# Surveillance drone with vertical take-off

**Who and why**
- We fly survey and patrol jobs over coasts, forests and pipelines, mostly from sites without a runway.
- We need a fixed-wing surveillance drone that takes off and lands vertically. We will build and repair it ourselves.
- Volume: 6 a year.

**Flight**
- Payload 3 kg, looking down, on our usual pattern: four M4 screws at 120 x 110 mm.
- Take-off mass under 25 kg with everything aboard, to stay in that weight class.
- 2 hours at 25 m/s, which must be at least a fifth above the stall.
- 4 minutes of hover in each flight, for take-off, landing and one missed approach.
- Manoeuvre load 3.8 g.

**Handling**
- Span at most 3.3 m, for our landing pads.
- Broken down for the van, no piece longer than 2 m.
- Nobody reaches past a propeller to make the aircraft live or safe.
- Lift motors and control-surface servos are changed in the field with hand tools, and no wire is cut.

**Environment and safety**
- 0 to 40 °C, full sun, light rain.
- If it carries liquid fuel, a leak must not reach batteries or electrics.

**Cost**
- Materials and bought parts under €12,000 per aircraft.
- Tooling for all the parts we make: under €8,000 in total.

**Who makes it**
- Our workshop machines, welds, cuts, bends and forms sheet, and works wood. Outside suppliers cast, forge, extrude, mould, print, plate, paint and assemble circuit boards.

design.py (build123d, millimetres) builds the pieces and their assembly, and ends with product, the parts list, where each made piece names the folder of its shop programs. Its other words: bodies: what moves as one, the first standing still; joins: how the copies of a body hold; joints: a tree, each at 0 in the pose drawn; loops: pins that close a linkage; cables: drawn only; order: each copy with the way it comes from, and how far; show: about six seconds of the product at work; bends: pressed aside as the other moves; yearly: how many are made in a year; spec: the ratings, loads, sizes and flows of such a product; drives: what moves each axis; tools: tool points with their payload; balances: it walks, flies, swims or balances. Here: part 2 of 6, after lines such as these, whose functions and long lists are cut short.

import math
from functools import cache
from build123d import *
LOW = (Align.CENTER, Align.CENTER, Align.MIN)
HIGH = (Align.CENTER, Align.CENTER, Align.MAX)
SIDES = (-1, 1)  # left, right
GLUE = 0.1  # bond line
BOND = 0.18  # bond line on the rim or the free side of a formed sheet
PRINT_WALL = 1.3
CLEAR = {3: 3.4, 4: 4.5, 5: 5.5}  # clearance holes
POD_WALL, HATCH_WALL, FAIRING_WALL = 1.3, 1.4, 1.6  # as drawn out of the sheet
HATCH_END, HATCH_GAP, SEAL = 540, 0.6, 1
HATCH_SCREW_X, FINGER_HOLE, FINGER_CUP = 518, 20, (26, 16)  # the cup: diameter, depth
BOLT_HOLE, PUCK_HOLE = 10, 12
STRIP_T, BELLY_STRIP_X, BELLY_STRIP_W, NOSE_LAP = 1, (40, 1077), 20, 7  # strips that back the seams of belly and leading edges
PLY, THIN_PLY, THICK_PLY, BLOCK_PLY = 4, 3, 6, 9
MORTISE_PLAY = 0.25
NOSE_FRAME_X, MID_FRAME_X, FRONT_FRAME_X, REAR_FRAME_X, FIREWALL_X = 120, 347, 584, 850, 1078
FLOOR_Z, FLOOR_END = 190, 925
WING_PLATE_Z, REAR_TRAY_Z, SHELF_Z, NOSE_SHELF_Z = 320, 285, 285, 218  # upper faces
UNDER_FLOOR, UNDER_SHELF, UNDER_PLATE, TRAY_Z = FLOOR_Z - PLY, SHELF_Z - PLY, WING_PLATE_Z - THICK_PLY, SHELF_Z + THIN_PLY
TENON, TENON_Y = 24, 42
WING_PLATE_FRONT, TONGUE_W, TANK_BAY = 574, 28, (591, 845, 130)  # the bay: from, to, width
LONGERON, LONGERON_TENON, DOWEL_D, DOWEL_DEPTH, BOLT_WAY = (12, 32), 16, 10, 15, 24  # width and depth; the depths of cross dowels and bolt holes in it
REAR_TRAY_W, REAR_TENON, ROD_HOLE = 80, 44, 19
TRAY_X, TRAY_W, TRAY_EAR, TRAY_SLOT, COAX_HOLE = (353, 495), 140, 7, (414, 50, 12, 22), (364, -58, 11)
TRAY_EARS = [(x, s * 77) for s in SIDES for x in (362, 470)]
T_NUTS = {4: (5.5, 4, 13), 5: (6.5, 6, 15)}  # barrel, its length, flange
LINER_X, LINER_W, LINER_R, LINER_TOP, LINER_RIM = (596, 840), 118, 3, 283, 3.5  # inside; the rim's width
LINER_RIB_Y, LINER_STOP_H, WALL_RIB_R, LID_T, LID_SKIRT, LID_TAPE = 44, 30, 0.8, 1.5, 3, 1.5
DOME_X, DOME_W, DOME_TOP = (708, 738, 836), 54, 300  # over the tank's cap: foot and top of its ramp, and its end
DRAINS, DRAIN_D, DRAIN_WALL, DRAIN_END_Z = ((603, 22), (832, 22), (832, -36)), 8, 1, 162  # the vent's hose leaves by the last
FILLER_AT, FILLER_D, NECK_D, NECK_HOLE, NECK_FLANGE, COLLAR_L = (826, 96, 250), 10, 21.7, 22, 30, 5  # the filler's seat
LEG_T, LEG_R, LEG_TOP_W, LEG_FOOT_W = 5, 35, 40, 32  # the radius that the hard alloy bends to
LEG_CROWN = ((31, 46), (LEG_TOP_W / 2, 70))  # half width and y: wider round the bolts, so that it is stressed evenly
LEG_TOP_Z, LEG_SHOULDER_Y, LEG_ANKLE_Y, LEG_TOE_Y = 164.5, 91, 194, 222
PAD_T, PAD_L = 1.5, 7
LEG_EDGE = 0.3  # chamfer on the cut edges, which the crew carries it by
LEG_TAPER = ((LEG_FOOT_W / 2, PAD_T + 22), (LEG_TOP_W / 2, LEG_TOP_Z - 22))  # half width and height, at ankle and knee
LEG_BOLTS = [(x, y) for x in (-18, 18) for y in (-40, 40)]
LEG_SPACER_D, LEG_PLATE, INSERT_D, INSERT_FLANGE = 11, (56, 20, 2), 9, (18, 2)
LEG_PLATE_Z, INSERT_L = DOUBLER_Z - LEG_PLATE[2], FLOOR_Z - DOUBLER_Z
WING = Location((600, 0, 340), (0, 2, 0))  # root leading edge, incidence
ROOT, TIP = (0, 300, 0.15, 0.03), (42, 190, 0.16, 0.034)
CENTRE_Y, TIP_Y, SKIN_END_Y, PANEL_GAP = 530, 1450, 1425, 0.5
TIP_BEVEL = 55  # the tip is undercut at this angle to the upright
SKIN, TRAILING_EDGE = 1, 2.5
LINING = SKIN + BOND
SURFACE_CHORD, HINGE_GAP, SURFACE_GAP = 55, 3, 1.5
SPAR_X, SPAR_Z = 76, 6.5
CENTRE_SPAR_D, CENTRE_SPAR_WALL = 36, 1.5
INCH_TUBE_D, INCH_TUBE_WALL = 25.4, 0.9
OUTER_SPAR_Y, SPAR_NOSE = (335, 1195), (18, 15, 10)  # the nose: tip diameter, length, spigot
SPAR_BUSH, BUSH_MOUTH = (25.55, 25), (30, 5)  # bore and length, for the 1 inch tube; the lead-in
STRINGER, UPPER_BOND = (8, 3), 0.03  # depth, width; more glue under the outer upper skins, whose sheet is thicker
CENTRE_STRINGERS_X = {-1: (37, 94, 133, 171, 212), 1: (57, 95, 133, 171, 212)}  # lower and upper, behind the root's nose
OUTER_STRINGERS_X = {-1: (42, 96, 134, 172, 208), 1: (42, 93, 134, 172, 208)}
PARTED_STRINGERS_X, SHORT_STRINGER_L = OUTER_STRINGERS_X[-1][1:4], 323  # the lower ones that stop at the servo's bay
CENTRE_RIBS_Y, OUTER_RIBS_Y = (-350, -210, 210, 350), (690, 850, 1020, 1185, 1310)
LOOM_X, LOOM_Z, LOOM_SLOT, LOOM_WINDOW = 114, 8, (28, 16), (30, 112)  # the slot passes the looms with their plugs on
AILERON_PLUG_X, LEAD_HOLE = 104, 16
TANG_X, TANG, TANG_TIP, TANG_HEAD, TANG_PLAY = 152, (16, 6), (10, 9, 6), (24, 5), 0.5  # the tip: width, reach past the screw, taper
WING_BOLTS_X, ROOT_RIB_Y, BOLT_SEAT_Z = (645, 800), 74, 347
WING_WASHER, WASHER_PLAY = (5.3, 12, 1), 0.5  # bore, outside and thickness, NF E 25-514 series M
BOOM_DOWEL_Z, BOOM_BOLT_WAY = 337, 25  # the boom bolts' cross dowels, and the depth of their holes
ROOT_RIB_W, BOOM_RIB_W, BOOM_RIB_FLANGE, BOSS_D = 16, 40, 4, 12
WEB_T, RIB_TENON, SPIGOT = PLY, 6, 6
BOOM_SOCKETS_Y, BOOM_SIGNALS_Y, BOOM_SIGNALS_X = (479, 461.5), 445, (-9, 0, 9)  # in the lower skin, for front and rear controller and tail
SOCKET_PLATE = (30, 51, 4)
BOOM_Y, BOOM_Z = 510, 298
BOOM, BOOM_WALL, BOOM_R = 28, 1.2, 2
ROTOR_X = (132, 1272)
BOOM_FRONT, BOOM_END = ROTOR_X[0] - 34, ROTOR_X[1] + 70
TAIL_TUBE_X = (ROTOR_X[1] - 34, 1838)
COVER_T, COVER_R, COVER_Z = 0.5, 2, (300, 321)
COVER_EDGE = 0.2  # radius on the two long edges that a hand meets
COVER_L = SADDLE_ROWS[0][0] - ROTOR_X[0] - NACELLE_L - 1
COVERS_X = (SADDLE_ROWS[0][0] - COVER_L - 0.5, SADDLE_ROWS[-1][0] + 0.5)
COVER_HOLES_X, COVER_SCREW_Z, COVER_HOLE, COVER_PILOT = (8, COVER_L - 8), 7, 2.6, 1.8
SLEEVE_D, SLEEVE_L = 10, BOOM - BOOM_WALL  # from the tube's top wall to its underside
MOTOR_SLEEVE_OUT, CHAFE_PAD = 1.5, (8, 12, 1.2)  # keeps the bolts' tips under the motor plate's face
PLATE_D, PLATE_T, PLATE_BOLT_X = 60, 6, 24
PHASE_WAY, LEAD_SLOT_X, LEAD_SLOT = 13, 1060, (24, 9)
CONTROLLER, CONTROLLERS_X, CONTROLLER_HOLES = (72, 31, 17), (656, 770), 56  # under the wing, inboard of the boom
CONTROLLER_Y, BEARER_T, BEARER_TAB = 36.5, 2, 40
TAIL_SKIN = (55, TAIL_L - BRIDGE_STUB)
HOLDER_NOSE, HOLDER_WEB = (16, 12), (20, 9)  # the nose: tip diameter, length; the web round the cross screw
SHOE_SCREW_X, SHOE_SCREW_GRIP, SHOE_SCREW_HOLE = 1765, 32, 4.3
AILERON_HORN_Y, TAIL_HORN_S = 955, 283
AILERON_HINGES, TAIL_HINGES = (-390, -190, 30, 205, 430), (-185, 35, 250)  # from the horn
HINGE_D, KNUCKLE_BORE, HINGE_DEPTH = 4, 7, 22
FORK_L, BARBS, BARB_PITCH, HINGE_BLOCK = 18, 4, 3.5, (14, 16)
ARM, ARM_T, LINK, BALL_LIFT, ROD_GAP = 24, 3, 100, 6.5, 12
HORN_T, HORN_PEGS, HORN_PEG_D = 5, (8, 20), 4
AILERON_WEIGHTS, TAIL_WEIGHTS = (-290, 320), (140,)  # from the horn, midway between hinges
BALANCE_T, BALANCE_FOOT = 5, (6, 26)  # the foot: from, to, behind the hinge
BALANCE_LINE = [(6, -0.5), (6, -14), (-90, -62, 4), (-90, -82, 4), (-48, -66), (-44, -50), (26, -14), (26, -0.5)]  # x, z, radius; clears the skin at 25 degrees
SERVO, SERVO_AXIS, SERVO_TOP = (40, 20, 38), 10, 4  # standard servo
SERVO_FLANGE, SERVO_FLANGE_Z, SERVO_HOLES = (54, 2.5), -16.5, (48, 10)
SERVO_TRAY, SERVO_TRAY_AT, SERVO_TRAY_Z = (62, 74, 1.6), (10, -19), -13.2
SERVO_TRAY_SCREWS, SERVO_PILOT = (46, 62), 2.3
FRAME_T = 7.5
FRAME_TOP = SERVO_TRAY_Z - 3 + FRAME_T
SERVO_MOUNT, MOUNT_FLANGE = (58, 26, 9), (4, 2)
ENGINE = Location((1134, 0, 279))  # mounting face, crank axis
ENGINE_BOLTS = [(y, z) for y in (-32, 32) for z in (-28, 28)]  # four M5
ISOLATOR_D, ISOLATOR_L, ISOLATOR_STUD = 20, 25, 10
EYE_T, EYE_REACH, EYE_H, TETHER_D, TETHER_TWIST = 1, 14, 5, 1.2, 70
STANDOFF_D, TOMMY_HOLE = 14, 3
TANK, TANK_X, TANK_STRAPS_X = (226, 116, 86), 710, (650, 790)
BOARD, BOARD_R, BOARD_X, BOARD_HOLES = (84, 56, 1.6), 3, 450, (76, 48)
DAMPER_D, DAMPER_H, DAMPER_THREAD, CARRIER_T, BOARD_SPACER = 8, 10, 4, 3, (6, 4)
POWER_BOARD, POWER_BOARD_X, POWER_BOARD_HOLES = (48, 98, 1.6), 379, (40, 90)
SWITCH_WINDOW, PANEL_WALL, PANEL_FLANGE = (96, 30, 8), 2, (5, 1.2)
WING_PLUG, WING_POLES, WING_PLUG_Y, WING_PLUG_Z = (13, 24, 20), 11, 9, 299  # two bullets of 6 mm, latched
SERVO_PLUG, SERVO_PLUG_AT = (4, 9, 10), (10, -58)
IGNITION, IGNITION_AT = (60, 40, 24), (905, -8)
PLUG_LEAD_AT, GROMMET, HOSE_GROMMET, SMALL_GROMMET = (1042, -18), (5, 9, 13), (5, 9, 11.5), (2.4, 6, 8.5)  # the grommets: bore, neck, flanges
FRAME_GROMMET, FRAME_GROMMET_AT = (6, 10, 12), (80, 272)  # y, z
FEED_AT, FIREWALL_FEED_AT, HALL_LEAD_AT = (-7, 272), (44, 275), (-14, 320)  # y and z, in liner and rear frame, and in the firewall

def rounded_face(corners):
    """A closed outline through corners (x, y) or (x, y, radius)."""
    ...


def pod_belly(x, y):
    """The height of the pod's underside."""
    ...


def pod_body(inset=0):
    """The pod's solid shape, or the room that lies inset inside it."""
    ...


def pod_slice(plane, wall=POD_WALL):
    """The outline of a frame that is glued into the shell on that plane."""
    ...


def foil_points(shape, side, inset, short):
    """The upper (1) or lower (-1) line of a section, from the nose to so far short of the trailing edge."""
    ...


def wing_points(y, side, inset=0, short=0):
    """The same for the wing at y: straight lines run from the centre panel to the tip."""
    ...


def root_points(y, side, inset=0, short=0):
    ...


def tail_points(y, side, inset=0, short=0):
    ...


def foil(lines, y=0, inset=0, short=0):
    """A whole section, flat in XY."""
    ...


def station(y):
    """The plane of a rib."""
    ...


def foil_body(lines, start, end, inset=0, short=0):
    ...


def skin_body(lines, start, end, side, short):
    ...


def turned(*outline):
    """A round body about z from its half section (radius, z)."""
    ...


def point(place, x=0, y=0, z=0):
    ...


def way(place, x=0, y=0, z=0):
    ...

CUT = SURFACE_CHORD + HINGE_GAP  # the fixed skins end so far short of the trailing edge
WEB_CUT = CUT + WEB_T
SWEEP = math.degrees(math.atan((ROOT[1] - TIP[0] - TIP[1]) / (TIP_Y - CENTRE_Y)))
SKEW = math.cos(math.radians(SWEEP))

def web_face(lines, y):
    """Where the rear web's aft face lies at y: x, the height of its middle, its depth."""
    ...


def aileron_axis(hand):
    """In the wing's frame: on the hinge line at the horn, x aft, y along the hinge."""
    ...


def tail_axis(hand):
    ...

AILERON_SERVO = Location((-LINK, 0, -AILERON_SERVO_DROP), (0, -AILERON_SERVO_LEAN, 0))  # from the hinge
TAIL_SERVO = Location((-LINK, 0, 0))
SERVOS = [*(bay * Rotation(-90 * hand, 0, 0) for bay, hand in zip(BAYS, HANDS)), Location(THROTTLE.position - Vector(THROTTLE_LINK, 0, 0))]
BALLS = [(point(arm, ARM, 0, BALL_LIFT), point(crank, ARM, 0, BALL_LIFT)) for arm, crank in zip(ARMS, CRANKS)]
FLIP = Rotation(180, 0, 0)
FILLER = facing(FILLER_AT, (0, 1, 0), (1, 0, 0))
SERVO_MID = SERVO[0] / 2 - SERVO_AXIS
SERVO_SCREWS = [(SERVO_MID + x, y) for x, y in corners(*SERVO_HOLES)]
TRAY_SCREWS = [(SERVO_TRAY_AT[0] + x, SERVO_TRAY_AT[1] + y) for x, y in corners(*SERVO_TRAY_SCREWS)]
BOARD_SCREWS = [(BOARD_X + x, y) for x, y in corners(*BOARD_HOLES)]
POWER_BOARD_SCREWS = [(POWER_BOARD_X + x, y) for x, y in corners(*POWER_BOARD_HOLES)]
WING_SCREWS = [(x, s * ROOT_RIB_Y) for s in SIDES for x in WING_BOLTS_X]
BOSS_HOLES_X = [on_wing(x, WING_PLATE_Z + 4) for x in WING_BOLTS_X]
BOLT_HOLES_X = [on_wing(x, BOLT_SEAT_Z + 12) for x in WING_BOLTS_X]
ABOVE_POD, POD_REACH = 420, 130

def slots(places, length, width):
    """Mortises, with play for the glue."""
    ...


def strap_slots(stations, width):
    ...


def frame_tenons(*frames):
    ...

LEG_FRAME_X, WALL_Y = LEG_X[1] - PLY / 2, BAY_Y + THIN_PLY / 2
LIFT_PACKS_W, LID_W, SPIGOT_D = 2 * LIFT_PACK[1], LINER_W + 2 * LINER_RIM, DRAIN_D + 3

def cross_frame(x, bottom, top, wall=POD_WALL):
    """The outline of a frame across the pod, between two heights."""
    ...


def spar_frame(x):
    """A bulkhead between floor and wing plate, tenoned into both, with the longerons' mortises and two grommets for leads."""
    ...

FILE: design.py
def make_belly_frame():
    with BuildPart() as frame:
        with BuildSketch():
            add(cross_frame(FRONT_FRAME_X, 0, UNDER_FLOOR))
            with Locations((0, pod_belly(FRONT_FRAME_X, BELLY_STRIP_W / 2) + POD_WALL + BOND + STRIP_T + GLUE)):
                Rectangle(BELLY_STRIP_W + MORTISE_PLAY, 10, align=(Align.CENTER, Align.MAX), mode=Mode.SUBTRACT)
        extrude(amount=PLY)
    return frame.part


def make_deck_frame():
    with BuildPart() as frame:
        extrude(cross_frame(FRONT_FRAME_X, WING_PLATE_Z, ABOVE_POD, FAIRING_WALL + 2 * GLUE), amount=PLY)
    return frame.part


def make_rear_frame():
    """Shuts the tank's bay off from the ignition; grommets fill its holes."""
    with BuildPart() as frame:
        with BuildSketch():
            add(spar_frame(REAR_FRAME_X))
            add(slots([(0, REAR_TRAY_Z - PLY / 2)], REAR_TENON, PLY), mode=Mode.SUBTRACT)
            with Locations(FEED_AT):
                Circle(FRAME_GROMMET[1] / 2, mode=Mode.SUBTRACT)
        extrude(amount=PLY)
    return frame.part


def make_leg_frame():
    """Stands over the rear bow, and leads its load into the shells."""
    with BuildPart() as frame:
        with BuildSketch():
            add(cross_frame(LEG_FRAME_X, FLOOR_Z, REAR_TRAY_Z - PLY))
            with Locations((0, FLOOR_Z - PLY / 2)):
                Rectangle(TENON, PLY)
            with Locations((0, 244)):
                RectangleRounded(116, 44, 14, mode=Mode.SUBTRACT)
        extrude(amount=PLY)
    return frame.part


def make_wing_plate():
    start, end, width = TANK_BAY
    with BuildPart() as plate:
        with BuildSketch():
            add(pod_slice(Plane.XY.offset(WING_PLATE_Z)))
            split(bisect_by=Plane.YZ.offset(WING_PLATE_FRONT))
            split(bisect_by=Plane.YZ.offset(REAR_FRAME_X + PLY + 8), keep=Keep.BOTTOM)
            SlotCenterPoint(((HATCH_SCREW_X + WING_PLATE_FRONT) / 2, 0), (HATCH_SCREW_X, 0), TONGUE_W)
            with Locations(((start + end) / 2, 0)):
                RectangleRounded(end - start, width, 8, mode=Mode.SUBTRACT)
            add(slots(frame_tenons(FRONT_FRAME_X, REAR_FRAME_X), PLY, TENON), mode=Mode.SUBTRACT)
            for places, diameter in ((WING_SCREWS, CLEAR[5]), ([(HATCH_SCREW_X, 0)], T_NUTS[5][0])):
                with Locations(*places):
                    Circle(diameter / 2, mode=Mode.SUBTRACT)
        extrude(amount=THICK_PLY)
    return plate.part


THROTTLE_MOUNT = SERVOS[-1] * Pos(SERVO_MID, 0, SERVO_FLANGE_Z)


def make_rear_tray():
    start = REAR_FRAME_X + PLY
    with BuildPart() as tray:
        with BuildSketch():
            with Locations((start, 0)):
                Rectangle(FIREWALL_X - start, REAR_TRAY_W, align=(Align.MIN, Align.CENTER))
            with Locations((REAR_FRAME_X, 0)):
                Rectangle(FIREWALL_X + THICK_PLY - REAR_FRAME_X, REAR_TENON, align=(Align.MIN, Align.CENTER))
            add(slots([tuple(THROTTLE_MOUNT.position)[:2]], *SERVO_MOUNT[:2]), mode=Mode.SUBTRACT)
            with Locations((0, IGNITION_AT[1])):
                add(strap_slots([IGNITION_AT[0]], IGNITION[1]), mode=Mode.SUBTRACT)
        extrude(amount=PLY)
    return tray.part


def make_throttle_servo_mount():
    """Glued into the rear tray from below; the servo's screws cut their thread in it."""
    (length, width, height), (rim, thickness) = SERVO_MOUNT, MOUNT_FLANGE
    with BuildPart() as mount:
        Box(length, width, height, align=HIGH)
        with BuildSketch(Plane.XY.offset(-PLY)):
            RectangleRounded(length + 2 * rim, width + 2 * rim, rim)
        extrude(amount=-thickness)
        Box(SERVO[0] + 0.6, SERVO[1] + 0.6, height, align=HIGH, mode=Mode.SUBTRACT)
        with GridLocations(*SERVO_HOLES, 2, 2):
            Hole(SERVO_PILOT / 2)
    return mount.part


def make_firewall():
    """Grommets and a boot close its holes."""
    axis, rod = ENGINE.position.Z, BALLS[-1][0]
    with BuildPart() as wall:
        with BuildSketch():
            add(pod_slice(Plane.YZ.offset(FIREWALL_X + THICK_PLY)))
            add(slots([(0, REAR_TRAY_Z - PLY / 2)], REAR_TENON, PLY), mode=Mode.SUBTRACT)
            with Locations(*[(y, axis + z) for y, z in ENGINE_BOLTS]):
                Circle(T_NUTS[5][0] / 2, mode=Mode.SUBTRACT)
            for spot, diameter in (((rod.Y, rod.Z), ROD_HOLE), (FIREWALL_FEED_AT, HOSE_GROMMET[1]), (HALL_LEAD_AT, SMALL_GROMMET[1])):
                with Locations(spot):
                    Circle(diameter / 2, mode=Mode.SUBTRACT)
        extrude(amount=THICK_PLY)
    return wall.part


def make_avionics_tray():
    """The lid of the payload bay; every lead that reaches it has a plug."""
    start, end = TRAY_X
    with BuildPart() as tray:
        with BuildSketch():
            with Locations(((start + end) / 2, 0)):
                RectangleRounded(end - start, TRAY_W, 2)
            for x, y in TRAY_EARS[:2]:
                SlotCenterPoint((x, 0), (x, y), 2 * TRAY_EAR)
            for places, diameter in ((TRAY_EARS, CLEAR[4]), (BOARD_SCREWS + POWER_BOARD_SCREWS, CLEAR[3]), ([COAX_HOLE[:2]], COAX_HOLE[2])):
                with Locations(*places):
                    Circle(diameter / 2, mode=Mode.SUBTRACT)
            with Locations(TRAY_SLOT[:2]):
                RectangleRounded(*TRAY_SLOT[2:], 5, mode=Mode.SUBTRACT)
        extrude(amount=THIN_PLY)
    return tray.part


def board(size, holes, hole_d):
    with BuildPart() as piece:
        with BuildSketch():
            RectangleRounded(*size[:2], BOARD_R)
            with GridLocations(*holes, 2, 2):
                Circle(hole_d / 2, mode=Mode.SUBTRACT)
        extrude(amount=size[2])
    return piece.part


def make_flight_computer():
    return board(BOARD, BOARD_HOLES, 3.2)


def make_power_board():
    return board(POWER_BOARD, POWER_BOARD_HOLES, 3.2)


def make_board_carrier():
    """Steel: with the computer it weighs 150 g, and swings at 16 Hz on the four gel mounts, half the engine's idling speed."""
    return board((*BOARD[:2], CARRIER_T), BOARD_HOLES, CLEAR[3])


# ---------------------------------------------------------------- tank liner

LINER_FLOOR = FLOOR_Z + PRINT_WALL
TANK_Z, LID_Z = LINER_FLOOR + PRINT_WALL, LINER_TOP + SEAL
LID_TOP = LID_Z + LID_T


def liner_outline(grow, bore=None):
    """The liner's inside in plan, grown by so much; with a bore, a band."""
    start, end = LINER_X
    with BuildSketch() as outline:
        with Locations(((start + end) / 2, 0)):
            for by, mode in ((grow, Mode.ADD), *([] if bore is None else [(bore, Mode.SUBTRACT)])):
                RectangleRounded(end - start + 2 * by, LINER_W + 2 * by, LINER_R + by, mode=mode)
    return outline.sketch


def make_tank_liner():
    """The tank lies on two ribs that end in its stops, between beads on the walls. What leaks runs under it to the drain pipes, and reaches neither plywood nor shell."""
    front, stop, end = TANK_X - TANK[0] / 2 + 15, TANK_X + TANK[0] / 2 + 0.5, LINER_X[1]
    wall = FILLER * Pos(0, 0, LINER_W / 2 - FILLER_AT[1])
    with BuildPart() as liner:
        extrude(Plane.XY.offset(FLOOR_Z) * liner_outline(PRINT_WALL), amount=LINER_TOP - FLOOR_Z)
        extrude(Plane.XY.offset(LINER_TOP) * liner_outline(LINER_RIM), amount=-LID_SKIRT)
        with Locations(wall):
            Cylinder(NECK_D / 2 + 1.5, COLLAR_L, align=LOW)
        extrude(Plane.XY.offset(LINER_FLOOR) * liner_outline(0), amount=LINER_TOP - FLOOR_Z, mode=Mode.SUBTRACT)
        with BuildSketch(*[station(s * LINER_RIB_Y) for s in SIDES]):
            Polygon((front, LINER_FLOOR), (end, LINER_FLOOR), (end, TANK_Z + LINER_STOP_H), (stop, TANK_Z + LINER_STOP_H), (stop, TANK_Z), (front, TANK_Z), align=None)
        extrude(amount=1, both=True)
        with Locations(*[(x, y, LINER_FLOOR) for s in SIDES for x, y in ((LINER_X[0], s * LINER_RIB_Y), *((x, s * LINER_W / 2) for x in TANK_STRAPS_X))]):
            Cylinder(WALL_RIB_R, TANK_Z + LINER_STOP_H - LINER_FLOOR, align=LOW)
        with Locations(*[(x, y, LINER_FLOOR) for x, y in DRAINS]):
            Cylinder(SPIGOT_D / 2, PRINT_WALL + PLY + 2, align=HIGH)
            Cylinder(DRAIN_D / 2 + GLUE, 10, align=HIGH, mode=Mode.SUBTRACT)
        with Locations(wall):
            Cylinder(NECK_D / 2 + GLUE, COLLAR_L, align=LOW, mode=Mode.SUBTRACT)
        with Locations(Location((end, *FEED_AT), (0, 90, 0))):
            Cylinder(GROMMET[1] / 2, 6, mode=Mode.SUBTRACT)
    return liner.part


def make_liner_lid():
    """Two straps draw it down on its seal, until its ribs hold the tank. The wing's plugs lie above it, in the dry."""
    (foot, ramp, end), half = DOME_X, DOME_W / 2
    with BuildPart() as lid:
        extrude(Plane.XY.offset(LID_Z) * liner_outline(LINER_RIM), amount=LID_T)
        extrude(Plane.XY.offset(LID_Z) * liner_outline(-0.3, -0.3 - PRINT_WALL), amount=-LID_SKIRT)
        with Locations(*[(TANK_X, s * LINER_RIB_Y, LID_Z) for s in SIDES]):
            Box(TANK[0] - 20, 3, LID_Z - TANK_Z - TANK[2], align=HIGH)
        for wall, mode in ((0, Mode.ADD), (PRINT_WALL, Mode.SUBTRACT)):
            with BuildSketch(Plane.XZ):
                Polygon((foot + 3 * wall, LID_Z), (end - wall, LID_Z), (end - wall, DOME_TOP - wall), (ramp + wall / 2, DOME_TOP - wall), (foot + 3 * wall, LID_TOP), align=None)
            extrude(amount=half - wall, both=True, mode=mode)
    return lid.part


def make_lid_seal():
    """Stuck under the lid, at z = 0, and as thick as it is sold: the liner's rim presses in by a third."""
    with BuildPart() as seal:
        extrude(liner_outline(LINER_RIM - 0.25, 0.25), amount=-LID_TAPE)
    return seal.part


def make_filler_neck():
    """Seats the filler in a well of the right shell, and leads what weeps from its hose joint into the liner."""
    thickness, length = PANEL_FLANGE[1], FILLER_AT[1] - LINER_W / 2
    with BuildPart() as neck:
        with Locations(FILLER):
            Cylinder(NECK_FLANGE / 2, 12, align=LOW)
        add(pod_body(-GLUE), mode=Mode.SUBTRACT)
        with Locations(FILLER * Pos(0, 0, -length)):
            Cylinder(NECK_D / 2, length + 12, align=LOW)
        add(pod_body(-GLUE - thickness), mode=Mode.INTERSECT)
        with Locations(FILLER):
            Cylinder(NECK_D / 2 - PANEL_WALL, 12, align=LOW, mode=Mode.SUBTRACT)
            with Locations((0, 0, -PANEL_WALL)):
                Cylinder(NECK_D / 2 - PRINT_WALL, length, align=HIGH, mode=Mode.SUBTRACT)
            Hole(FILLER_D / 2 + GLUE)
    return neck.part


def make_drain_pipe():
    return tube(DRAIN_D, DRAIN_WALL, LINER_FLOOR - DRAIN_END_Z)


# ---------------------------------------------------------------- legs

LEG_LINE = [(-LEG_TOE_Y, PAD_T + LEG_T / 2), (-LEG_ANKLE_Y, PAD_T + LEG_T / 2), (-LEG_SHOULDER_Y, LEG_TOP_Z - LEG_T / 2)]


def make_leg_bow():
    with BuildPart() as bow:
        with BuildSketch(Plane.YZ):
            with BuildLine():
                FilletPolyline(*LEG_LINE, *[(-y, z) for y, z in LEG_LINE[::-1]], radius=LEG_R + LEG_T / 2)
                offset(amount=LEG_T / 2, kind=Kind.ARC)
            make_face()
        extrude(amount=LEG_TOP_W / 2, both=True)
        with BuildSketch(Plane.XZ):
            edge = [(LEG_FOOT_W / 2, 0), *LEG_TAPER, (LEG_TOP_W / 2, LEG_TOP_Z)]
            Polygon(*edge, *[(-x, z) for x, z in edge[::-1]], align=None)
        extrude(amount=LEG_TOE_Y, both=True, mode=Mode.INTERSECT)
        with BuildSketch(Plane.XY.offset(LEG_TOP_Z)):
            edge = [*((x, -y) for x, y in LEG_CROWN[::-1]), *LEG_CROWN]
            Polygon(*edge, *[(-x, -y) for x, y in edge], align=None)
        extrude(amount=-LEG_T)
        flanks = bow.faces().filter_by(lambda face: abs(face.normal_at().X) > 0.5)
        rims = [edge for edge in flanks.edges() if sum(edge in face.edges() for face in flanks) == 1]
        toes = [bow.faces().sort_by(Axis.Y)[k].edges().sort_by(Axis.Z)[-1] for k in (0, -1)]
        chamfer(rims + toes, LEG_EDGE)
        with Locations(*[(x, y, LEG_TOP_Z) for x, y in LEG_BOLTS]):
            Hole(CLEAR[5] / 2)
    return bow.part


def make_foot_pad():
    """Hard, so that the feet slide and the bows can spring."""
    with BuildPart() as pad:
        Box(LEG_FOOT_W - 2, PAD_L, PAD_T, align=LOW)
    return pad.part


def bush(diameter, length):
    """A spacer for an M5 bolt."""
    with BuildPart() as spacer:
        Cylinder(diameter / 2, length, align=LOW)
        chamfer(spacer.edges().filter_by(GeomType.CIRCLE), 0.3)
        Hole(CLEAR[5] / 2)
    return spacer.part


def make_leg_spacer():
    return bush(LEG_SPACER_D, LEG_PLATE_Z - LEG_TOP_Z)


def make_leg_plate():
    """Spreads the load of two spacers over the doubler."""
    with BuildPart() as plate:
        with BuildSketch():
            SlotOverall(*LEG_PLATE[:2])
            with Locations(*[(x, 0) for x, y in LEG_BOLTS if y > 0]):
                Circle(CLEAR[5] / 2, mode=Mode.SUBTRACT)
        extrude(amount=LEG_PLATE[2])
    return plate.part


def make_leg_insert():
    """Glued through floor and doubler, it stands on the leg plate: the bolt's 3 N m clamp only metal."""
    flange, thickness = INSERT_FLANGE
    with BuildPart() as insert:
        Cylinder(INSERT_D / 2, INSERT_L, align=HIGH)
        Cylinder(flange / 2, thickness, align=LOW)
        Hole(2.5)
    return insert.part


STANDOFF_L = ENGINE.position.X - FIREWALL_X - THICK_PLY - ISOLATOR_L - 2 * EYE_T


def make_engine_standoff():
    """Screwed on an isolator's stud with a tommy bar; the engine is bolted to it from behind."""
    with BuildPart() as standoff:
        Cylinder(STANDOFF_D / 2, STANDOFF_L, align=LOW)
        chamfer(standoff.edges().filter_by(GeomType.CIRCLE), 0.3)
        Hole(2.5)
        with Locations(Location((0, 0, STANDOFF_L / 2), (90, 0, 0))):
            Hole(TOMMY_HOLE / 2)
    return standoff.part


def make_engine_isolator():
    """Only its rubber joins the two studs. On four of them the engine rolls at 20 Hz, under its idling speed of 30 to 37 Hz."""
    with BuildPart() as isolator:
        Cylinder(ISOLATOR_D / 2, ISOLATOR_L, align=LOW)
        with Locations(FLIP, (0, 0, ISOLATOR_L)):
            Cylinder(2.5, ISOLATOR_STUD, align=LOW)
    return isolator.part


def make_tether_eye():
    """Clamped at each end of an isolator; the slack wire rope between two of them holds the engine if the rubber tears."""
    with BuildPart() as eye:
        with BuildSketch():
            Circle(5.5)
            SlotCenterPoint((EYE_REACH / 2, 0), (EYE_REACH, 0), 6)
            Circle(2.65, mode=Mode.SUBTRACT)
        extrude(amount=EYE_T)
        with Locations((EYE_REACH, 0)):
            Cylinder(1.6, EYE_T + EYE_H, align=LOW)
    return eye.part


# ---------------------------------------------------------------- wing

PANEL_Y, BOOM_RIB_Y = CENTRE_Y + PANEL_GAP, BOOM_Y - BOOM_RIB_W / 2  # where the outer panel and the boom rib begin
SOCKET_PLATE_Y = BOOM_RIB_Y - SOCKET_PLATE[1] / 2 - 1.5
CENTRE_UPPER_HOLES = [*((x, s * ROOT_RIB_Y, BOLT_HOLE) for x in BOLT_HOLES_X for s in SIDES), *((TANG_X, s * BOOM_Y, BOLT_HOLE) for s in SIDES)]
CENTRE_LOWER_HOLES = [(x, s * y, BOSS_D + 1) for x in BOSS_HOLES_X for y in (ROOT_RIB_Y, BOOM_Y) for s in SIDES]


def centre_windows():
    """For the looms from the pod, and the booms' sockets."""
    with BuildSketch() as windows:
        with Locations((LOOM_X, 0)):
            RectangleRounded(*LOOM_WINDOW, 8)
        with Locations(*[(LOOM_X, s * SOCKET_PLATE_Y) for s in SIDES]):
            RectangleRounded(SOCKET_PLATE[0] + 1, SOCKET_PLATE[1] + 1, 3.5)
    return windows.sketch


def servo_window(bay):
    """The opening for a servo tray, in plan."""
    at = point(bay, SERVO_TRAY_AT[0], SERVO_TRAY_AT[1], SERVO_TRAY_Z)
    along = way(bay, x=1)
    with BuildSketch() as window:
        with Locations((at.X, at.Y)):
            RectangleRounded(SERVO_TRAY[0] + 1, SERVO_TRAY[1] + 1, 5.5, rotation=math.degrees(math.atan2(along.Y, along.X)))
    return window.sketch


def centre_skin(side, holes):
    with BuildPart() as skin:
        add(skin_body(root_points, -CENTRE_Y, CENTRE_Y, side, 0))
        for x, y, diameter in holes:
            with Locations((x, y, side * 20)):
                Cylinder(diameter / 2, 40, rotation=(0, 0, 30), mode=Mode.SUBTRACT)
        if side < 0:
            extrude(centre_windows(), amount=40, both=True, mode=Mode.SUBTRACT)
    return skin.part


def make_centre_upper_skin():
    return centre_skin(1, CENTRE_UPPER_HOLES)


def make_centre_lower_skin():
    return centre_skin(-1, CENTRE_LOWER_HOLES)


def outer_skin(hand, side):
    with BuildPart() as skin:
        add(skin_body(wing_points, PANEL_Y, SKIN_END_Y - GLUE, side, CUT))
        if side < 0:
            extrude(servo_window(aileron_axis(1) * AILERON_SERVO), amount=40, both=True, mode=Mode.SUBTRACT)
        if hand < 0:
            mirror(about=Plane.XZ, mode=Mode.REPLACE)
    return skin.part


def make_left_upper_skin():
    return outer_skin(-1, 1)


def make_right_upper_skin():
    return outer_skin(1, 1)


def make_left_lower_skin():
    return outer_skin(-1, -1)


def make_right_lower_skin():
    return outer_skin(1, -1)


def wing_tip(hand):
    """Hollow, and undercut so that the upper surface ends in an edge."""
    end, slope = TIP_Y + 40, math.radians(TIP_BEVEL)
    bevel = Plane(origin=(0, TIP_Y, 0), z_dir=(0, -math.cos(slope), math.sin(slope)))
    with BuildPart() as room:
        add(foil_body(wing_points, SKIN_END_Y + 2, end, PRINT_WALL, 16))
        split(bisect_by=bevel.offset(PRINT_WALL))
    with BuildPart() as tip:
        add(foil_body(wing_points, SKIN_END_Y, end))
        split(bisect_by=bevel)
        split(bisect_by=station(TIP_Y + 27))
        extrude(station(SKIN_END_Y) * foil(wing_points, SKIN_END_Y, LINING, WEB_CUT + 1), amount=SPIGOT, dir=(0, -1, 0))
        add(room.part, mode=Mode.SUBTRACT)
        extrude(station(SKIN_END_Y + 3) * foil(wing_points, SKIN_END_Y, LINING + 2, WEB_CUT + 4), amount=SPIGOT + 4, dir=(0, -1, 0), mode=Mode.SUBTRACT)
        if hand < 0:
            mirror(about=Plane.XZ, mode=Mode.REPLACE)
    return tip.part


def make_left_wing_tip():
    return wing_tip(-1)


def make_right_wing_tip():
    return wing_tip(1)


def tube(diameter, wall, length):
    with BuildPart() as piece:
        with BuildSketch():
            Circle(diameter / 2)
            Circle(diameter / 2 - wall, mode=Mode.SUBTRACT)
        extrude(amount=length)
    return piece.part


def make_centre_spar():
    return tube(CENTRE_SPAR_D, CENTRE_SPAR_WALL, 2 * CENTRE_Y)


def make_outer_spar():
    return tube(INCH_TUBE_D, INCH_TUBE_WALL, OUTER_SPAR_Y[1] - OUTER_SPAR_Y[0])


BUSH_D = CENTRE_SPAR_D - 2 * CENTRE_SPAR_WALL - 2 * GLUE


def make_spar_bush():
    """Two of them, glued into each end of the centre spar, guide an outer spar."""
    outside, (bore, length), (mouth, lead_in) = BUSH_D / 2, SPAR_BUSH, BUSH_MOUTH
    return turned((bore / 2, -length), (outside, -length), (outside, 0), (mouth / 2, 0), (bore / 2, -lead_in))


def tube_nose(tip, length, spigot):
    """A cone that is glued into the end of a 1 inch tube, and finds the bore for it."""
    outside, inside = INCH_TUBE_D / 2 - GLUE, INCH_TUBE_D / 2 - INCH_TUBE_WALL - GLUE
    return turned((0, -spigot), (inside - 0.5, -spigot), (inside, 0.5 - spigot), (inside, 0), (outside, 0), (outside, 1), (tip / 2, length), (0, length))


def make_spar_nose():
    with BuildPart() as nose:
        add(tube_nose(*SPAR_NOSE))
        Hole(SPAR_NOSE[0] / 2 - 2)
    return nose.part


def under_skin(shape, side, x):
    """The middle of a stringer in that section, and the way out of the wing; toward the tip it keeps its share of the fixed chord."""
    short = shape[1] - x * (shape[1] - CUT) / (ROOT[1] - CUT)
    ahead, at, behind = (foil_points(shape, side, LINING, short + step)[-1] for step in (1, 0, -1))
    out = Vector(ahead.Y - behind.Y, behind.X - ahead.X).normalized() * side
    return at - out * STRINGER[0] / 2, out


def stringer_at(y, side, x):
    """The same at y; x: where it lies at the root."""
    (root, root_out), (tip, tip_out) = (under_skin(shape, side, x) for shape in (ROOT, TIP))
    if y <= CENTRE_Y:
        return root, root_out
    out = (root_out + tip_out).normalized()
    return root + (tip - root) * (y - CENTRE_Y) / (TIP_Y - CENTRE_Y) - out * UPPER_BOND * (side > 0), out


def stringer(length):
    """Stringers divide the skins into strips so narrow that they don't buckle at 3.8 g, or in the sun."""
    with BuildPart() as piece:
        Box(*STRINGER, length, align=LOW)
    return piece.part


CENTRE_STRINGER_L, OUTER_STRINGER_L = 2 * BOOM_RIB_Y - 1, math.floor(SKIN_END_Y - SPIGOT - PANEL_Y - 1)


def make_centre_stringer():
    return stringer(CENTRE_STRINGER_L)


def make_outer_stringer():
    return stringer(OUTER_STRINGER_L)

def make_short_stringer():
    return stringer(SHORT_STRINGER_L)


NOSE_SWEEP = math.degrees(math.atan(TIP[0] / (TIP_Y - CENTRE_Y)))
OUTER_NOSE = Location((0, CENTRE_Y, 0), (0, 0, -NOSE_SWEEP))
OUTER_NOSE_Y = (PANEL_GAP + BLOCK_PLY + 1, SKIN_END_Y - SPIGOT - CENTRE_Y - 1)
TAIL_NOSE_Y = (TAIL_SKIN[0] + SPIGOT + 0.5, TAIL_SKIN[1] - SPIGOT - 0.5)
NOSE_STRIPS = {  # section, from, to, the frame that lies along the leading edge
    "centre": (root_points, -CENTRE_STRINGER_L / 2, CENTRE_STRINGER_L / 2, Location()), "outer": (wing_points, *OUTER_NOSE_Y, OUTER_NOSE), "tail": (tail_points, *TAIL_NOSE_Y, Location())}


def nose_body(lines, start, end, frame, inset):
    return frame.inverse() * foil_body(lines, frame.position.Y + start - 20, frame.position.Y + end + 20, inset, CUT)


def nose_strip(lines, start, end, frame, hand=1):
    """Sits on the ribs' noses; both skins lap on it at the leading edge."""
    with BuildPart() as strip:
        add(nose_body(lines, start, end, frame, LINING))
        with Locations((0, (start + end) / 2, 0)):
            Box(2 * NOSE_LAP, end - start, 40, mode=Mode.INTERSECT)
        add(nose_body(lines, start, end, frame, LINING + STRIP_T), mode=Mode.SUBTRACT)
        if hand < 0:
            mirror(about=Plane.XZ, mode=Mode.REPLACE)
    return strip.part


def make_centre_nose_strip():
    return nose_strip(*NOSE_STRIPS["centre"])


def make_left_nose_strip():
    return nose_strip(*NOSE_STRIPS["outer"], -1)


def make_right_nose_strip():
    return nose_strip(*NOSE_STRIPS["outer"])


def make_tail_nose_strip():
    return nose_strip(*NOSE_STRIPS["tail"])


def rib_section(lines, y, thickness, holes, stringers, stepped=True):
    """From the nose, stepped for its strip, to the rear web, and notched for the stringers; holes: x, height, and a diameter or a slot's length and width."""
    with BuildSketch() as section:
        add(foil(lines, y, LINING, WEB_CUT + 0.05))
        if stepped:
            with Locations((lines(y, 1)[0].X, 0)):
                Rectangle(2 * NOSE_LAP + 1, 40, mode=Mode.SUBTRACT)
            add(foil(lines, y, LINING + STRIP_T + BOND, CUT + 40))
        for x, z, *size in holes:
            with Locations((x, z)):
                if len(size) == 1:
                    Circle(size[0] / 2, mode=Mode.SUBTRACT)
                else:
                    SlotOverall(*size, mode=Mode.SUBTRACT)
        skew = thickness * math.tan(math.radians(SWEEP)) if lines is wing_points else 0
        for middle, out in (stringer_at(y - thickness / 2, side, x) for side, places in stringers.items() for x in places):
            with Locations(middle + out):
                Rectangle(STRINGER[0] + 2 + 2 * GLUE, STRINGER[1] + MORTISE_PLAY + skew, rotation=math.degrees(math.atan2(out.Y, out.X)), mode=Mode.SUBTRACT)
    return section.sketch


def rib(lines, y, thickness, holes, stringers):
    """A plywood rib, tenoned into the rear web."""
    face, height, _ = web_face(lines, y)
    with BuildPart() as piece:
        with BuildSketch():
            add(rib_section(lines, y, thickness, holes, stringers))
            with Locations((face - WEB_T, height)):
                Rectangle(2 * WEB_T - 1, RIB_TENON)
        extrude(amount=thickness)
    return piece.part


LOOM_WAY = (LOOM_X, LOOM_Z, *LOOM_SLOT)


def make_centre_rib():
    return rib(root_points, 0, THIN_PLY, [(SPAR_X, SPAR_Z, CENTRE_SPAR_D + GLUE), LOOM_WAY, (30, 8, 16), (152, 8.5, 22), (191, 7.5, 18)], CENTRE_STRINGERS_X)


def make_outer_root_rib():
    holes = [(SPAR_X, SPAR_Z, INCH_TUBE_D + GLUE), (AILERON_PLUG_X, LOOM_Z, LEAD_HOLE), (23, 3, 14), (190, 7.5, 16)]
    with BuildPart() as piece:
        with BuildSketch():
            add(rib_section(wing_points, PANEL_Y + BLOCK_PLY, BLOCK_PLY, holes, OUTER_STRINGERS_X, stepped=False))
            add(slots([(TANG_X, SPAR_Z)], TANG[0], TANG[1] + GLUE), mode=Mode.SUBTRACT)
        extrude(amount=BLOCK_PLY)
    return piece.part


def outer_rib(number):
    y = OUTER_RIBS_Y[number - 1]
    holes = [(SPAR_X, SPAR_Z, INCH_TUBE_D + GLUE if y < OUTER_SPAR_Y[1] else LEAD_HOLE), *([(LOOM_X - 2, LOOM_Z, LEAD_HOLE)] if y < AILERON_HORN_Y else [])]
    return rib(wing_points, y + THIN_PLY, THIN_PLY, holes, OUTER_STRINGERS_X)


def make_outer_rib_a():
    return outer_rib(1)


def make_outer_rib_b():
    return outer_rib(2)


def make_outer_rib_c():
    return outer_rib(3)


def make_outer_rib_d():
    return outer_rib(4)


def make_outer_rib_e():
    return outer_rib(5)


def web(start, end, depth, mortises, play, hinges=()):
    """The rear web closes the torsion box and carries the hinges."""
    with BuildPart() as piece:
        with BuildSketch():
            with Locations((start, 0)):
                Rectangle(end - start, depth, align=(Align.MIN, Align.CENTER))
            add(slots([(s, 0) for s in mortises], THIN_PLY + play, RIB_TENON), mode=Mode.SUBTRACT)
            for s in hinges:
                with Locations((s, 0)):
                    Circle((HINGE_D + GLUE) / 2, mode=Mode.SUBTRACT)
        extrude(amount=WEB_T)
    return piece.part


def along_aileron(y, ahead=0):
    """How far from the horn, along the hinge, a line so far ahead of the hinge reaches y."""
    return (y - AILERON_HORN_Y) / SKEW + ahead * math.tan(math.radians(SWEEP))


def make_centre_web():
    """Stands on the lower skin."""
    return web(-CENTRE_Y, CENTRE_Y, web_face(root_points, 0)[2] + GLUE, CENTRE_RIBS_Y, 0)


def make_outer_web():
    middle = HINGE_GAP + WEB_T / 2
    depth = min(web_face(wing_points, y)[2] for y in (PANEL_Y, SKIN_END_Y))
    mortises = [along_aileron(y + THIN_PLY / 2, middle) for y in OUTER_RIBS_Y]
    return web(along_aileron(PANEL_Y + 0.5, middle), along_aileron(SKIN_END_Y - 0.5, middle), depth, mortises, 0.3, AILERON_HINGES)


def make_hinge_block():
    """Backs a web, so that a fork is glued over all its barbs."""
    with BuildPart() as piece:
        with BuildSketch():
            Rectangle(*HINGE_BLOCK)
            Circle((HINGE_D + GLUE) / 2, mode=Mode.SUBTRACT)
        extrude(amount=BLOCK_PLY)
    return piece.part


RIB_PLANE = Plane(WING * Plane.XZ.location)
SPAR_SEAT = (SPAR_X, SPAR_Z, CENTRE_SPAR_D + 2 * GLUE)


def hard_rib(section, width):
    """The body of a printed rib, whose two bosses pass down through the lower skin."""
    with BuildPart() as piece:
        extrude(RIB_PLANE * section, amount=width / 2, both=True)
        with Locations(*[(x, 0, WING_PLATE_Z) for x in WING_BOLTS_X]):
            Cylinder(BOSS_D / 2, 15, align=LOW)
    return piece.part


WASHER_SEAT_Z = BOLT_SEAT_Z - WING_WASHER[2]


def make_root_rib():
    """The wing bolts bear on washers, which are glued in before the upper skin closes over them."""
    with BuildPart() as piece:
        add(hard_rib(rib_section(root_points, 0, ROOT_RIB_W, [SPAR_SEAT, LOOM_WAY, (24, 3, 16), (152, 8.5, 22), (183, 8, 13), (225, 6, 12)], CENTRE_STRINGERS_X), ROOT_RIB_W))
        with Locations(*[(x, 0, WASHER_SEAT_Z) for x in WING_BOLTS_X]):
            Cylinder((WING_WASHER[1] + WASHER_PLAY) / 2, 40, align=LOW, mode=Mode.SUBTRACT)
            Cylinder(CLEAR[5] / 2, 40, align=HIGH, mode=Mode.SUBTRACT)
    return piece.part


LOCK_SEAT = SPAR_Z + TANG[1] / 2 + 13  # under the lock screw's head


def make_boom_rib():
    """An I section. The outer panel's tang enters its flared slot, and the lock screw draws it up against the slot's roof.

    The boom's two bolts draw with 1 N m on cross dowels above the lower flange.
    """
    width, (tang_w, tang_t) = BOOM_RIB_W, TANG
    with BuildPart() as pockets:
        for s in SIDES:
            extrude(RIB_PLANE.offset(s * 1.25) * foil(root_points, 0, LINING + BOOM_RIB_FLANGE, WEB_CUT + 3), amount=s * width)
        with BuildSketch(RIB_PLANE):
            with Locations((SPAR_X, SPAR_Z)):
                Circle(SPAR_SEAT[2] / 2 + 3)
            with Locations((AILERON_PLUG_X, LOOM_Z)):
                Rectangle(SERVO_PLUG[0] + 4, SERVO_PLUG[1] + 4)
            with Locations((TANG_X, SPAR_Z)):
                Rectangle(tang_w + 7, tang_t + 7)
        extrude(amount=width, both=True, mode=Mode.SUBTRACT)
        with Locations(*[(x, 0, WING_PLATE_Z) for x in WING_BOLTS_X], WING * Pos(TANG_X, 0, SPAR_Z)):
            Cylinder(BOSS_D / 2 + 1.5, 60, align=LOW, mode=Mode.SUBTRACT)
    with BuildPart() as piece:
        add(hard_rib(foil(root_points, 0, LINING, WEB_CUT + GLUE), width))
        add(pockets.part, mode=Mode.SUBTRACT)
        with BuildSketch(RIB_PLANE):
            with Locations((SPAR_X, SPAR_Z)):
                Circle(SPAR_SEAT[2] / 2)
            with Locations((AILERON_PLUG_X, LOOM_Z)):
                Rectangle(SERVO_PLUG[0] + 2 * GLUE, SERVO_PLUG[1] + 2 * GLUE)
            with Locations((TANG_X, SPAR_Z - TANG_PLAY / 2)):
                Rectangle(tang_w + TANG_PLAY, tang_t + TANG_PLAY)
        extrude(amount=width, both=True, mode=Mode.SUBTRACT)
        for s in SIDES:
            with BuildSketch(RIB_PLANE.offset(s * width / 2)):
                with Locations((TANG_X, SPAR_Z - TANG_PLAY / 2)):
                    Rectangle(tang_w + 3.5, tang_t + 3.5)
            extrude(amount=-s * 4, taper=22, mode=Mode.SUBTRACT)
        with Locations(WING * Pos(TANG_X, 0, LOCK_SEAT)):
            Cylinder(4.75, 20, align=LOW, mode=Mode.SUBTRACT)
            Cylinder(CLEAR[5] / 2, LOCK_SEAT - SPAR_Z + tang_t + 2, align=HIGH, mode=Mode.SUBTRACT)
        with Locations(*[(x, 0, WING_PLATE_Z) for x in WING_BOLTS_X]):
            Cylinder(CLEAR[5] / 2, BOOM_BOLT_WAY, align=LOW, mode=Mode.SUBTRACT)
        with Locations(*[Location((x, 0, BOOM_DOWEL_Z), (90, 0, 0)) for x in WING_BOLTS_X]):
            Cylinder(DOWEL_D / 2 + GLUE, width, mode=Mode.SUBTRACT)
    return piece.part


def make_wing_tang():
    """Sets the outer panel's incidence, and holds the panel on: the lock screw passes right through it. Its head lies behind the panel's root rib."""
    half, (tip, reach, taper), (head, length), root = TANG[0] / 2, TANG_TIP, TANG_HEAD, PANEL_Y + BLOCK_PLY - BOOM_Y
    edge = [(tip / 2, -reach), (half, taper - reach), (half, root), (head / 2, root), (head / 2, root + length)]
    with BuildPart() as tang:
        with BuildSketch():
            Polygon(*edge, *[(-x, y) for x, y in edge[::-1]], align=None)
        extrude(amount=TANG[1])
        Hole(2.5)
    return tang.part


def make_socket_plate():
    """Fills a window of the lower skin, and holds the sockets at which each speed controller and the tail are unplugged; z = 0 is the skin's inside."""
    length, width, thickness = SOCKET_PLATE
    with BuildPart() as plate:
        with BuildSketch(Plane.XY.offset(-LINING)):
            RectangleRounded(length, width, 3)
        extrude(amount=thickness)
        with BuildSketch(Plane.XY.offset(GLUE / 2)):
            with Locations((0, -1.5)):
                RectangleRounded(length + 4, width + 5, 2)
        extrude(amount=2)
        with Locations(*[(0, y - SOCKET_PLATE_Y) for y in BOOM_SOCKETS_Y]):
            Box(WING_PLUG[1] + 2 * GLUE, WING_PLUG[0] + 2 * GLUE, 20, mode=Mode.SUBTRACT)
        with Locations(*[(x, BOOM_SIGNALS_Y - SOCKET_PLATE_Y) for x in BOOM_SIGNALS_X]):
            Box(SERVO_PLUG[0] + 2 * GLUE, SERVO_PLUG[1] + 2 * GLUE, 20, mode=Mode.SUBTRACT)
    return plate.part


# ---------------------------------------------------------------- control surfaces

def surface_section(lines, y):
    """A bevelled strip about its hinge: x aft, height."""
    hinge_z = web_face(lines, y)[1]
    upper, lower = (lines(y, side, 0, SURFACE_CHORD - SURFACE_GAP)[-1].Y - hinge_z for side in (1, -1))
    edge = TRAILING_EDGE / 2
    return [(-SURFACE_GAP, -3), (SURFACE_GAP, lower), (SURFACE_CHORD, -hinge_z - edge), (SURFACE_CHORD, edge - hinge_z), (SURFACE_GAP, upper), (-SURFACE_GAP, 3)]


AILERON = (surface_section(wing_points, AILERON_HORN_Y), along_aileron(PANEL_Y + SURFACE_GAP), along_aileron(SKIN_END_Y - SURFACE_GAP), SWEEP, AILERON_HINGES, AILERON_WEIGHTS)
RUDDERVATOR = (surface_section(tail_points, 0), TAIL_SKIN[0] + SURFACE_GAP - TAIL_HORN_S, TAIL_SKIN[1] - SURFACE_GAP - TAIL_HORN_S, 0, TAIL_HINGES, TAIL_WEIGHTS)
HORN_Y, PEG_TOP, KNUCKLE_DEPTH = (ARM_T - HORN_T) / 2, 0, 3


def control_surface(outline, start, end, mitre, hinges, weights, hand):
    with BuildPart() as surface:
        with BuildSketch(Plane.XZ):
            Polygon(*outline, align=None)
        extrude(amount=end - start, both=True)
        for y, keep in ((start, Keep.TOP), (end, Keep.BOTTOM)):
            split(bisect_by=Plane(origin=(0, y, 0), z_dir=(math.sin(math.radians(mitre)), math.cos(math.radians(mitre)), 0)), keep=keep)
        with Locations(*[Location((0, y, 0), (0, -90, 0)) for y in hinges]):
            add(turned((0, 3), (KNUCKLE_BORE / 2, 3), (KNUCKLE_BORE / 2, -KNUCKLE_DEPTH), (0, -KNUCKLE_DEPTH - 0.3 * KNUCKLE_BORE)), mode=Mode.SUBTRACT)
            Cylinder((HINGE_D + GLUE) / 2, HINGE_DEPTH + 1, align=HIGH, mode=Mode.SUBTRACT)
        with Locations(*[(x, HORN_Y, PEG_TOP) for x in HORN_PEGS]):
            Cylinder(HORN_PEG_D / 2 + GLUE, 20, align=HIGH, mode=Mode.SUBTRACT)
        with Locations(*[(sum(BALANCE_FOOT) / 2, y, PEG_TOP) for y in weights]):
            Box(BALANCE_FOOT[1] - BALANCE_FOOT[0] + 2 * GLUE, BALANCE_T + 2 * GLUE, 20, align=HIGH, mode=Mode.SUBTRACT)
        if hand < 0:
            mirror(about=Plane.XZ, mode=Mode.REPLACE)
    return surface.part


def make_left_aileron():
    return control_surface(*AILERON, -1)


def make_right_aileron():
    return control_surface(*AILERON, 1)


def make_left_ruddervator():
    return control_surface(*RUDDERVATOR, 1)


def make_right_ruddervator():
    return control_surface(*RUDDERVATOR, -1)


def horn(outline):
    (x0, z0), (x1, z1) = outline[1:3]
    front, rear = HORN_PEGS[0] - 5, HORN_PEGS[1] + 5
    foot = [(x, z0 + (z1 - z0) * (x - x0) / (x1 - x0)) for x in (rear, front)]
    with BuildPart() as piece:
        with BuildSketch(Plane.XZ):
            Polygon(*foot, (-3.5, 2 - ARM), (2.5, -3.3 - ARM), (rear, foot[0][1] - 2), align=None)
            with Locations((0, -ARM)):
                Circle(4.5)
                Circle(2, mode=Mode.SUBTRACT)
        extrude(amount=HORN_T / 2, both=True)
        with Locations(*[(x, 0, PEG_TOP - 0.5) for x in HORN_PEGS]):
            Cylinder(HORN_PEG_D / 2, -z0, align=HIGH)
    return piece.part


def make_aileron_horn():
    return horn(AILERON[0])


def make_tail_horn():
    return horn(RUDDERVATOR[0])


def make_balance_weight():
    """Glued into a slot under a control surface, it reaches ahead of the hinge; filed until the painted surface hangs level."""
    with BuildPart() as weight:
        with BuildSketch(Plane.XZ):
            add(rounded_face(BALANCE_LINE))
        extrude(amount=BALANCE_T / 2, both=True)
    return weight.part


TRAY_FLOOR = SERVO_TRAY_Z + SERVO_TRAY[2]


def servo_tray(hand):
    """The servo's cover; the servo is screwed to its two posts, and the arm passes its slot."""
    post = (SERVO_FLANGE[0] - SERVO[0]) / 2 - 0.3
    with BuildPart() as tray:
        with BuildSketch(Plane.XY.offset(SERVO_TRAY_Z)):
            with Locations(SERVO_TRAY_AT):
                RectangleRounded(*SERVO_TRAY[:2], 5)
            with Locations(*TRAY_SCREWS):
                Circle(1.25, mode=Mode.SUBTRACT)
            RectangleRounded(24, ARM_T + 2, 2, mode=Mode.SUBTRACT)
        extrude(amount=SERVO_TRAY[2])
        with Locations(*[(SERVO_MID + s * (SERVO_FLANGE[0] - post) / 2, SERVO_FLANGE_Z, TRAY_FLOOR) for s in SIDES]):
            Box(post, 10, SERVO_HOLES[1] / 2 + 3.5 - TRAY_FLOOR, align=(Align.CENTER, Align.MAX, Align.MIN))
        with Locations(*[Location((x, SERVO_FLANGE_Z, z), (-90, 0, 0)) for x, z in SERVO_SCREWS]):
            Cylinder(SERVO_PILOT / 2, 10, align=HIGH, mode=Mode.SUBTRACT)
        if hand < 0:
            mirror(about=Plane.XZ, mode=Mode.REPLACE)
    return tray.part


def make_servo_tray_a():
    return servo_tray(1)


def make_servo_tray_b():
    return servo_tray(-1)


def servo_frame(room, hand):
    """Glued inside the skin round its window; room: the inside of the panel, seen from the servo."""
    length, width, _ = SERVO_TRAY
    with BuildPart() as frame:
        with BuildSketch(Plane.XY.offset(FRAME_TOP - FRAME_T)):
            with Locations(SERVO_TRAY_AT):
                RectangleRounded(length + 8, width + 14, 7)
        extrude(amount=FRAME_T)
        add(room, mode=Mode.INTERSECT)
        with Locations(*[(x, y, TRAY_FLOOR + 1) for x, y in TRAY_SCREWS]):
            Cylinder(3.2, 6, align=LOW)
        with BuildSketch(Plane.XY.offset(TRAY_FLOOR)):
            with Locations(SERVO_TRAY_AT):
                RectangleRounded(length + 0.8, width + 0.8, 5.4)
        extrude(amount=-5, mode=Mode.SUBTRACT)
        with BuildSketch():
            with Locations(SERVO_TRAY_AT):
                RectangleRounded(SERVO_FLANGE[0] + 3, SERVO_TRAY_SCREWS[1] - 10, 3)
            with Locations(*TRAY_SCREWS):
                Circle(0.9)
        extrude(amount=20, both=True, mode=Mode.SUBTRACT)
        if hand < 0:
            mirror(about=Plane.XZ, mode=Mode.REPLACE)
    return frame.part


def aileron_servo_frame(hand):
    return servo_frame((aileron_axis(1) * AILERON_SERVO).inverse() * foil_body(wing_points, PANEL_Y, SKIN_END_Y, LINING, CUT), hand)


def make_left_servo_frame():
    return aileron_servo_frame(-1)


def make_right_servo_frame():
    return aileron_servo_frame(1)


def make_tail_servo_frame():
    return servo_frame((tail_axis(1) * TAIL_SERVO).inverse() * foil_body(tail_points, *TAIL_SKIN, LINING, CUT), 1)


# ---------------------------------------------------------------- booms

MOTOR_BOLTS_X = [x + s * PLATE_BOLT_X for x in ROTOR_X for s in SIDES]
BOOM_BOLTS_X = [*MOTOR_BOLTS_X, *WING_BOLTS_X]
COVER_SCREWS_X = [start + x for start in COVERS_X for x in COVER_HOLES_X]
SLEEVE_HOLE = SLEEVE_D + 0.1


def make_boom_tube():
    with BuildPart() as boom:
        with BuildSketch(Plane.YZ.offset(BOOM_FRONT)):
            RectangleRounded(BOOM, BOOM, BOOM_R)
            RectangleRounded(BOOM - 2 * BOOM_WALL, BOOM - 2 * BOOM_WALL, BOOM_R - BOOM_WALL, mode=Mode.SUBTRACT)
        extrude(amount=BOOM_END - BOOM_FRONT)
        with Locations(*[(x, 0, 0) for x in BOOM_BOLTS_X]):
            Cylinder(CLEAR[5] / 2, BOOM, align=LOW, mode=Mode.SUBTRACT)
            Cylinder(SLEEVE_HOLE / 2, BOOM, align=HIGH, mode=Mode.SUBTRACT)
        with BuildSketch():
            with Locations((LEAD_SLOT_X, 0)):
                SlotOverall(*LEAD_SLOT)
        extrude(amount=BOOM, mode=Mode.SUBTRACT)
        with Locations(*[Location((x, 0, COVER_SCREW_Z), (90, 0, 0)) for x in COVER_SCREWS_X]):
            Hole(COVER_PILOT / 2)
    return boom.part


def make_tail_tube():
    with BuildPart() as piece:
        with Locations(Plane.YZ.offset(TAIL_TUBE_X[0])):
            add(tube(INCH_TUBE_D, INCH_TUBE_WALL, TAIL_TUBE_X[1] - TAIL_TUBE_X[0]))
        with Locations(*[(x, 0, 0) for x in MOTOR_BOLTS_X[2:]]):
            Hole(SLEEVE_HOLE / 2)
        with Locations(Location((SHOE_SCREW_X, 0, 0), (90, 0, 0))):
            Hole(SHOE_SCREW_HOLE / 2)
    return piece.part


def make_tail_socket_holder():
    """Leads the tail tube into its shoe and holds the socket of the tail's lead; its web fills the tube round the cross screw, which so can't crush it."""
    (web_l, web_t), screw_z = HOLDER_WEB, SHOE_SCREW_X - TAIL_TUBE_X[1]
    length, bore = web_l / 2 + 1 - screw_z, INCH_TUBE_D / 2 - 3
    with BuildPart() as piece:
        add(tube_nose(*HOLDER_NOSE, length))
        Box(SERVO_PLUG[0] + 2 * GLUE, SERVO_PLUG[1] + 2 * GLUE, 2 * HOLDER_NOSE[1], mode=Mode.SUBTRACT)
        Cylinder(bore, length, align=HIGH, mode=Mode.SUBTRACT)
        with Locations(Location((0, 0, screw_z), (90, 0, 0))):
            Box(web_t, web_l, 2 * bore + 1)
            Hole(SHOE_SCREW_HOLE / 2)
    return piece.part


def make_boom_sleeve():
    """Keeps a bolt from crushing the tube."""
    return bush(SLEEVE_D, SLEEVE_L)


def make_motor_sleeve():
    return bush(SLEEVE_D, SLEEVE_L + MOTOR_SLEEVE_OUT)


CONTROLLER_SCREWS = [(s * CONTROLLER_HOLES / 2, 0) for s in SIDES]
BEARER_SCREWS = [(x + dx, -CONTROLLER_Y) for x in CONTROLLERS_X for dx, _ in CONTROLLER_SCREWS]


def make_boom_bearer():
    """Lies between the boom and the heads of its bolts, so that the tube hangs by its side walls; it carries and cools both speed controllers."""
    start, end = CONTROLLERS_X[0] - CONTROLLER[0] / 2, WING_BOLTS_X[1] + BEARER_TAB / 2
    with BuildPart() as bearer:
        with BuildSketch():
            with Locations(((start + end) / 2, -CONTROLLER_Y)):
                RectangleRounded(end - start, CONTROLLER[1], 3)
            with Locations(*[(x, BOOM / 2) for x in WING_BOLTS_X]):
                RectangleRounded(BEARER_TAB, BOOM / 2 + CONTROLLER_Y, 3, align=(Align.CENTER, Align.MAX))
            for places, diameter in (([(x, 0) for x in WING_BOLTS_X], CLEAR[5]), (BEARER_SCREWS, CLEAR[3])):
                with Locations(*places):
                    Circle(diameter / 2, mode=Mode.SUBTRACT)
        extrude(amount=BEARER_T)
    return bearer.part


def duct(grow=0, bottom=COVER_Z[0] - BOOM_Z - 10):
    """The inside of the boom cover, in section."""
    half, top = BOOM / 2 + GLUE + grow, COVER_Z[1] - BOOM_Z - COVER_T + grow
    return rounded_face([(-half, bottom), (half, bottom), (half, top, COVER_R + grow), (-half, top, COVER_R + grow)])


def make_boom_cover():
    """Fairs the top of the boom and ducts the leads; four screws free it, and bare the motor's plug."""
    with BuildPart() as cover:
        with BuildSketch(Plane.YZ):
            add(duct(COVER_T, COVER_Z[0] - BOOM_Z))
            add(duct(), mode=Mode.SUBTRACT)
        extrude(amount=COVER_L)
        fillet(cover.edges().filter_by(Axis.X).group_by(Axis.Z)[0].sort_by(Axis.Y)[::3], COVER_EDGE)
        with Locations(*[Location((x, 0, COVER_SCREW_Z), (90, 0, 0)) for x in COVER_HOLES_X]):
            Hole(COVER_HOLE / 2)
    return cover.part
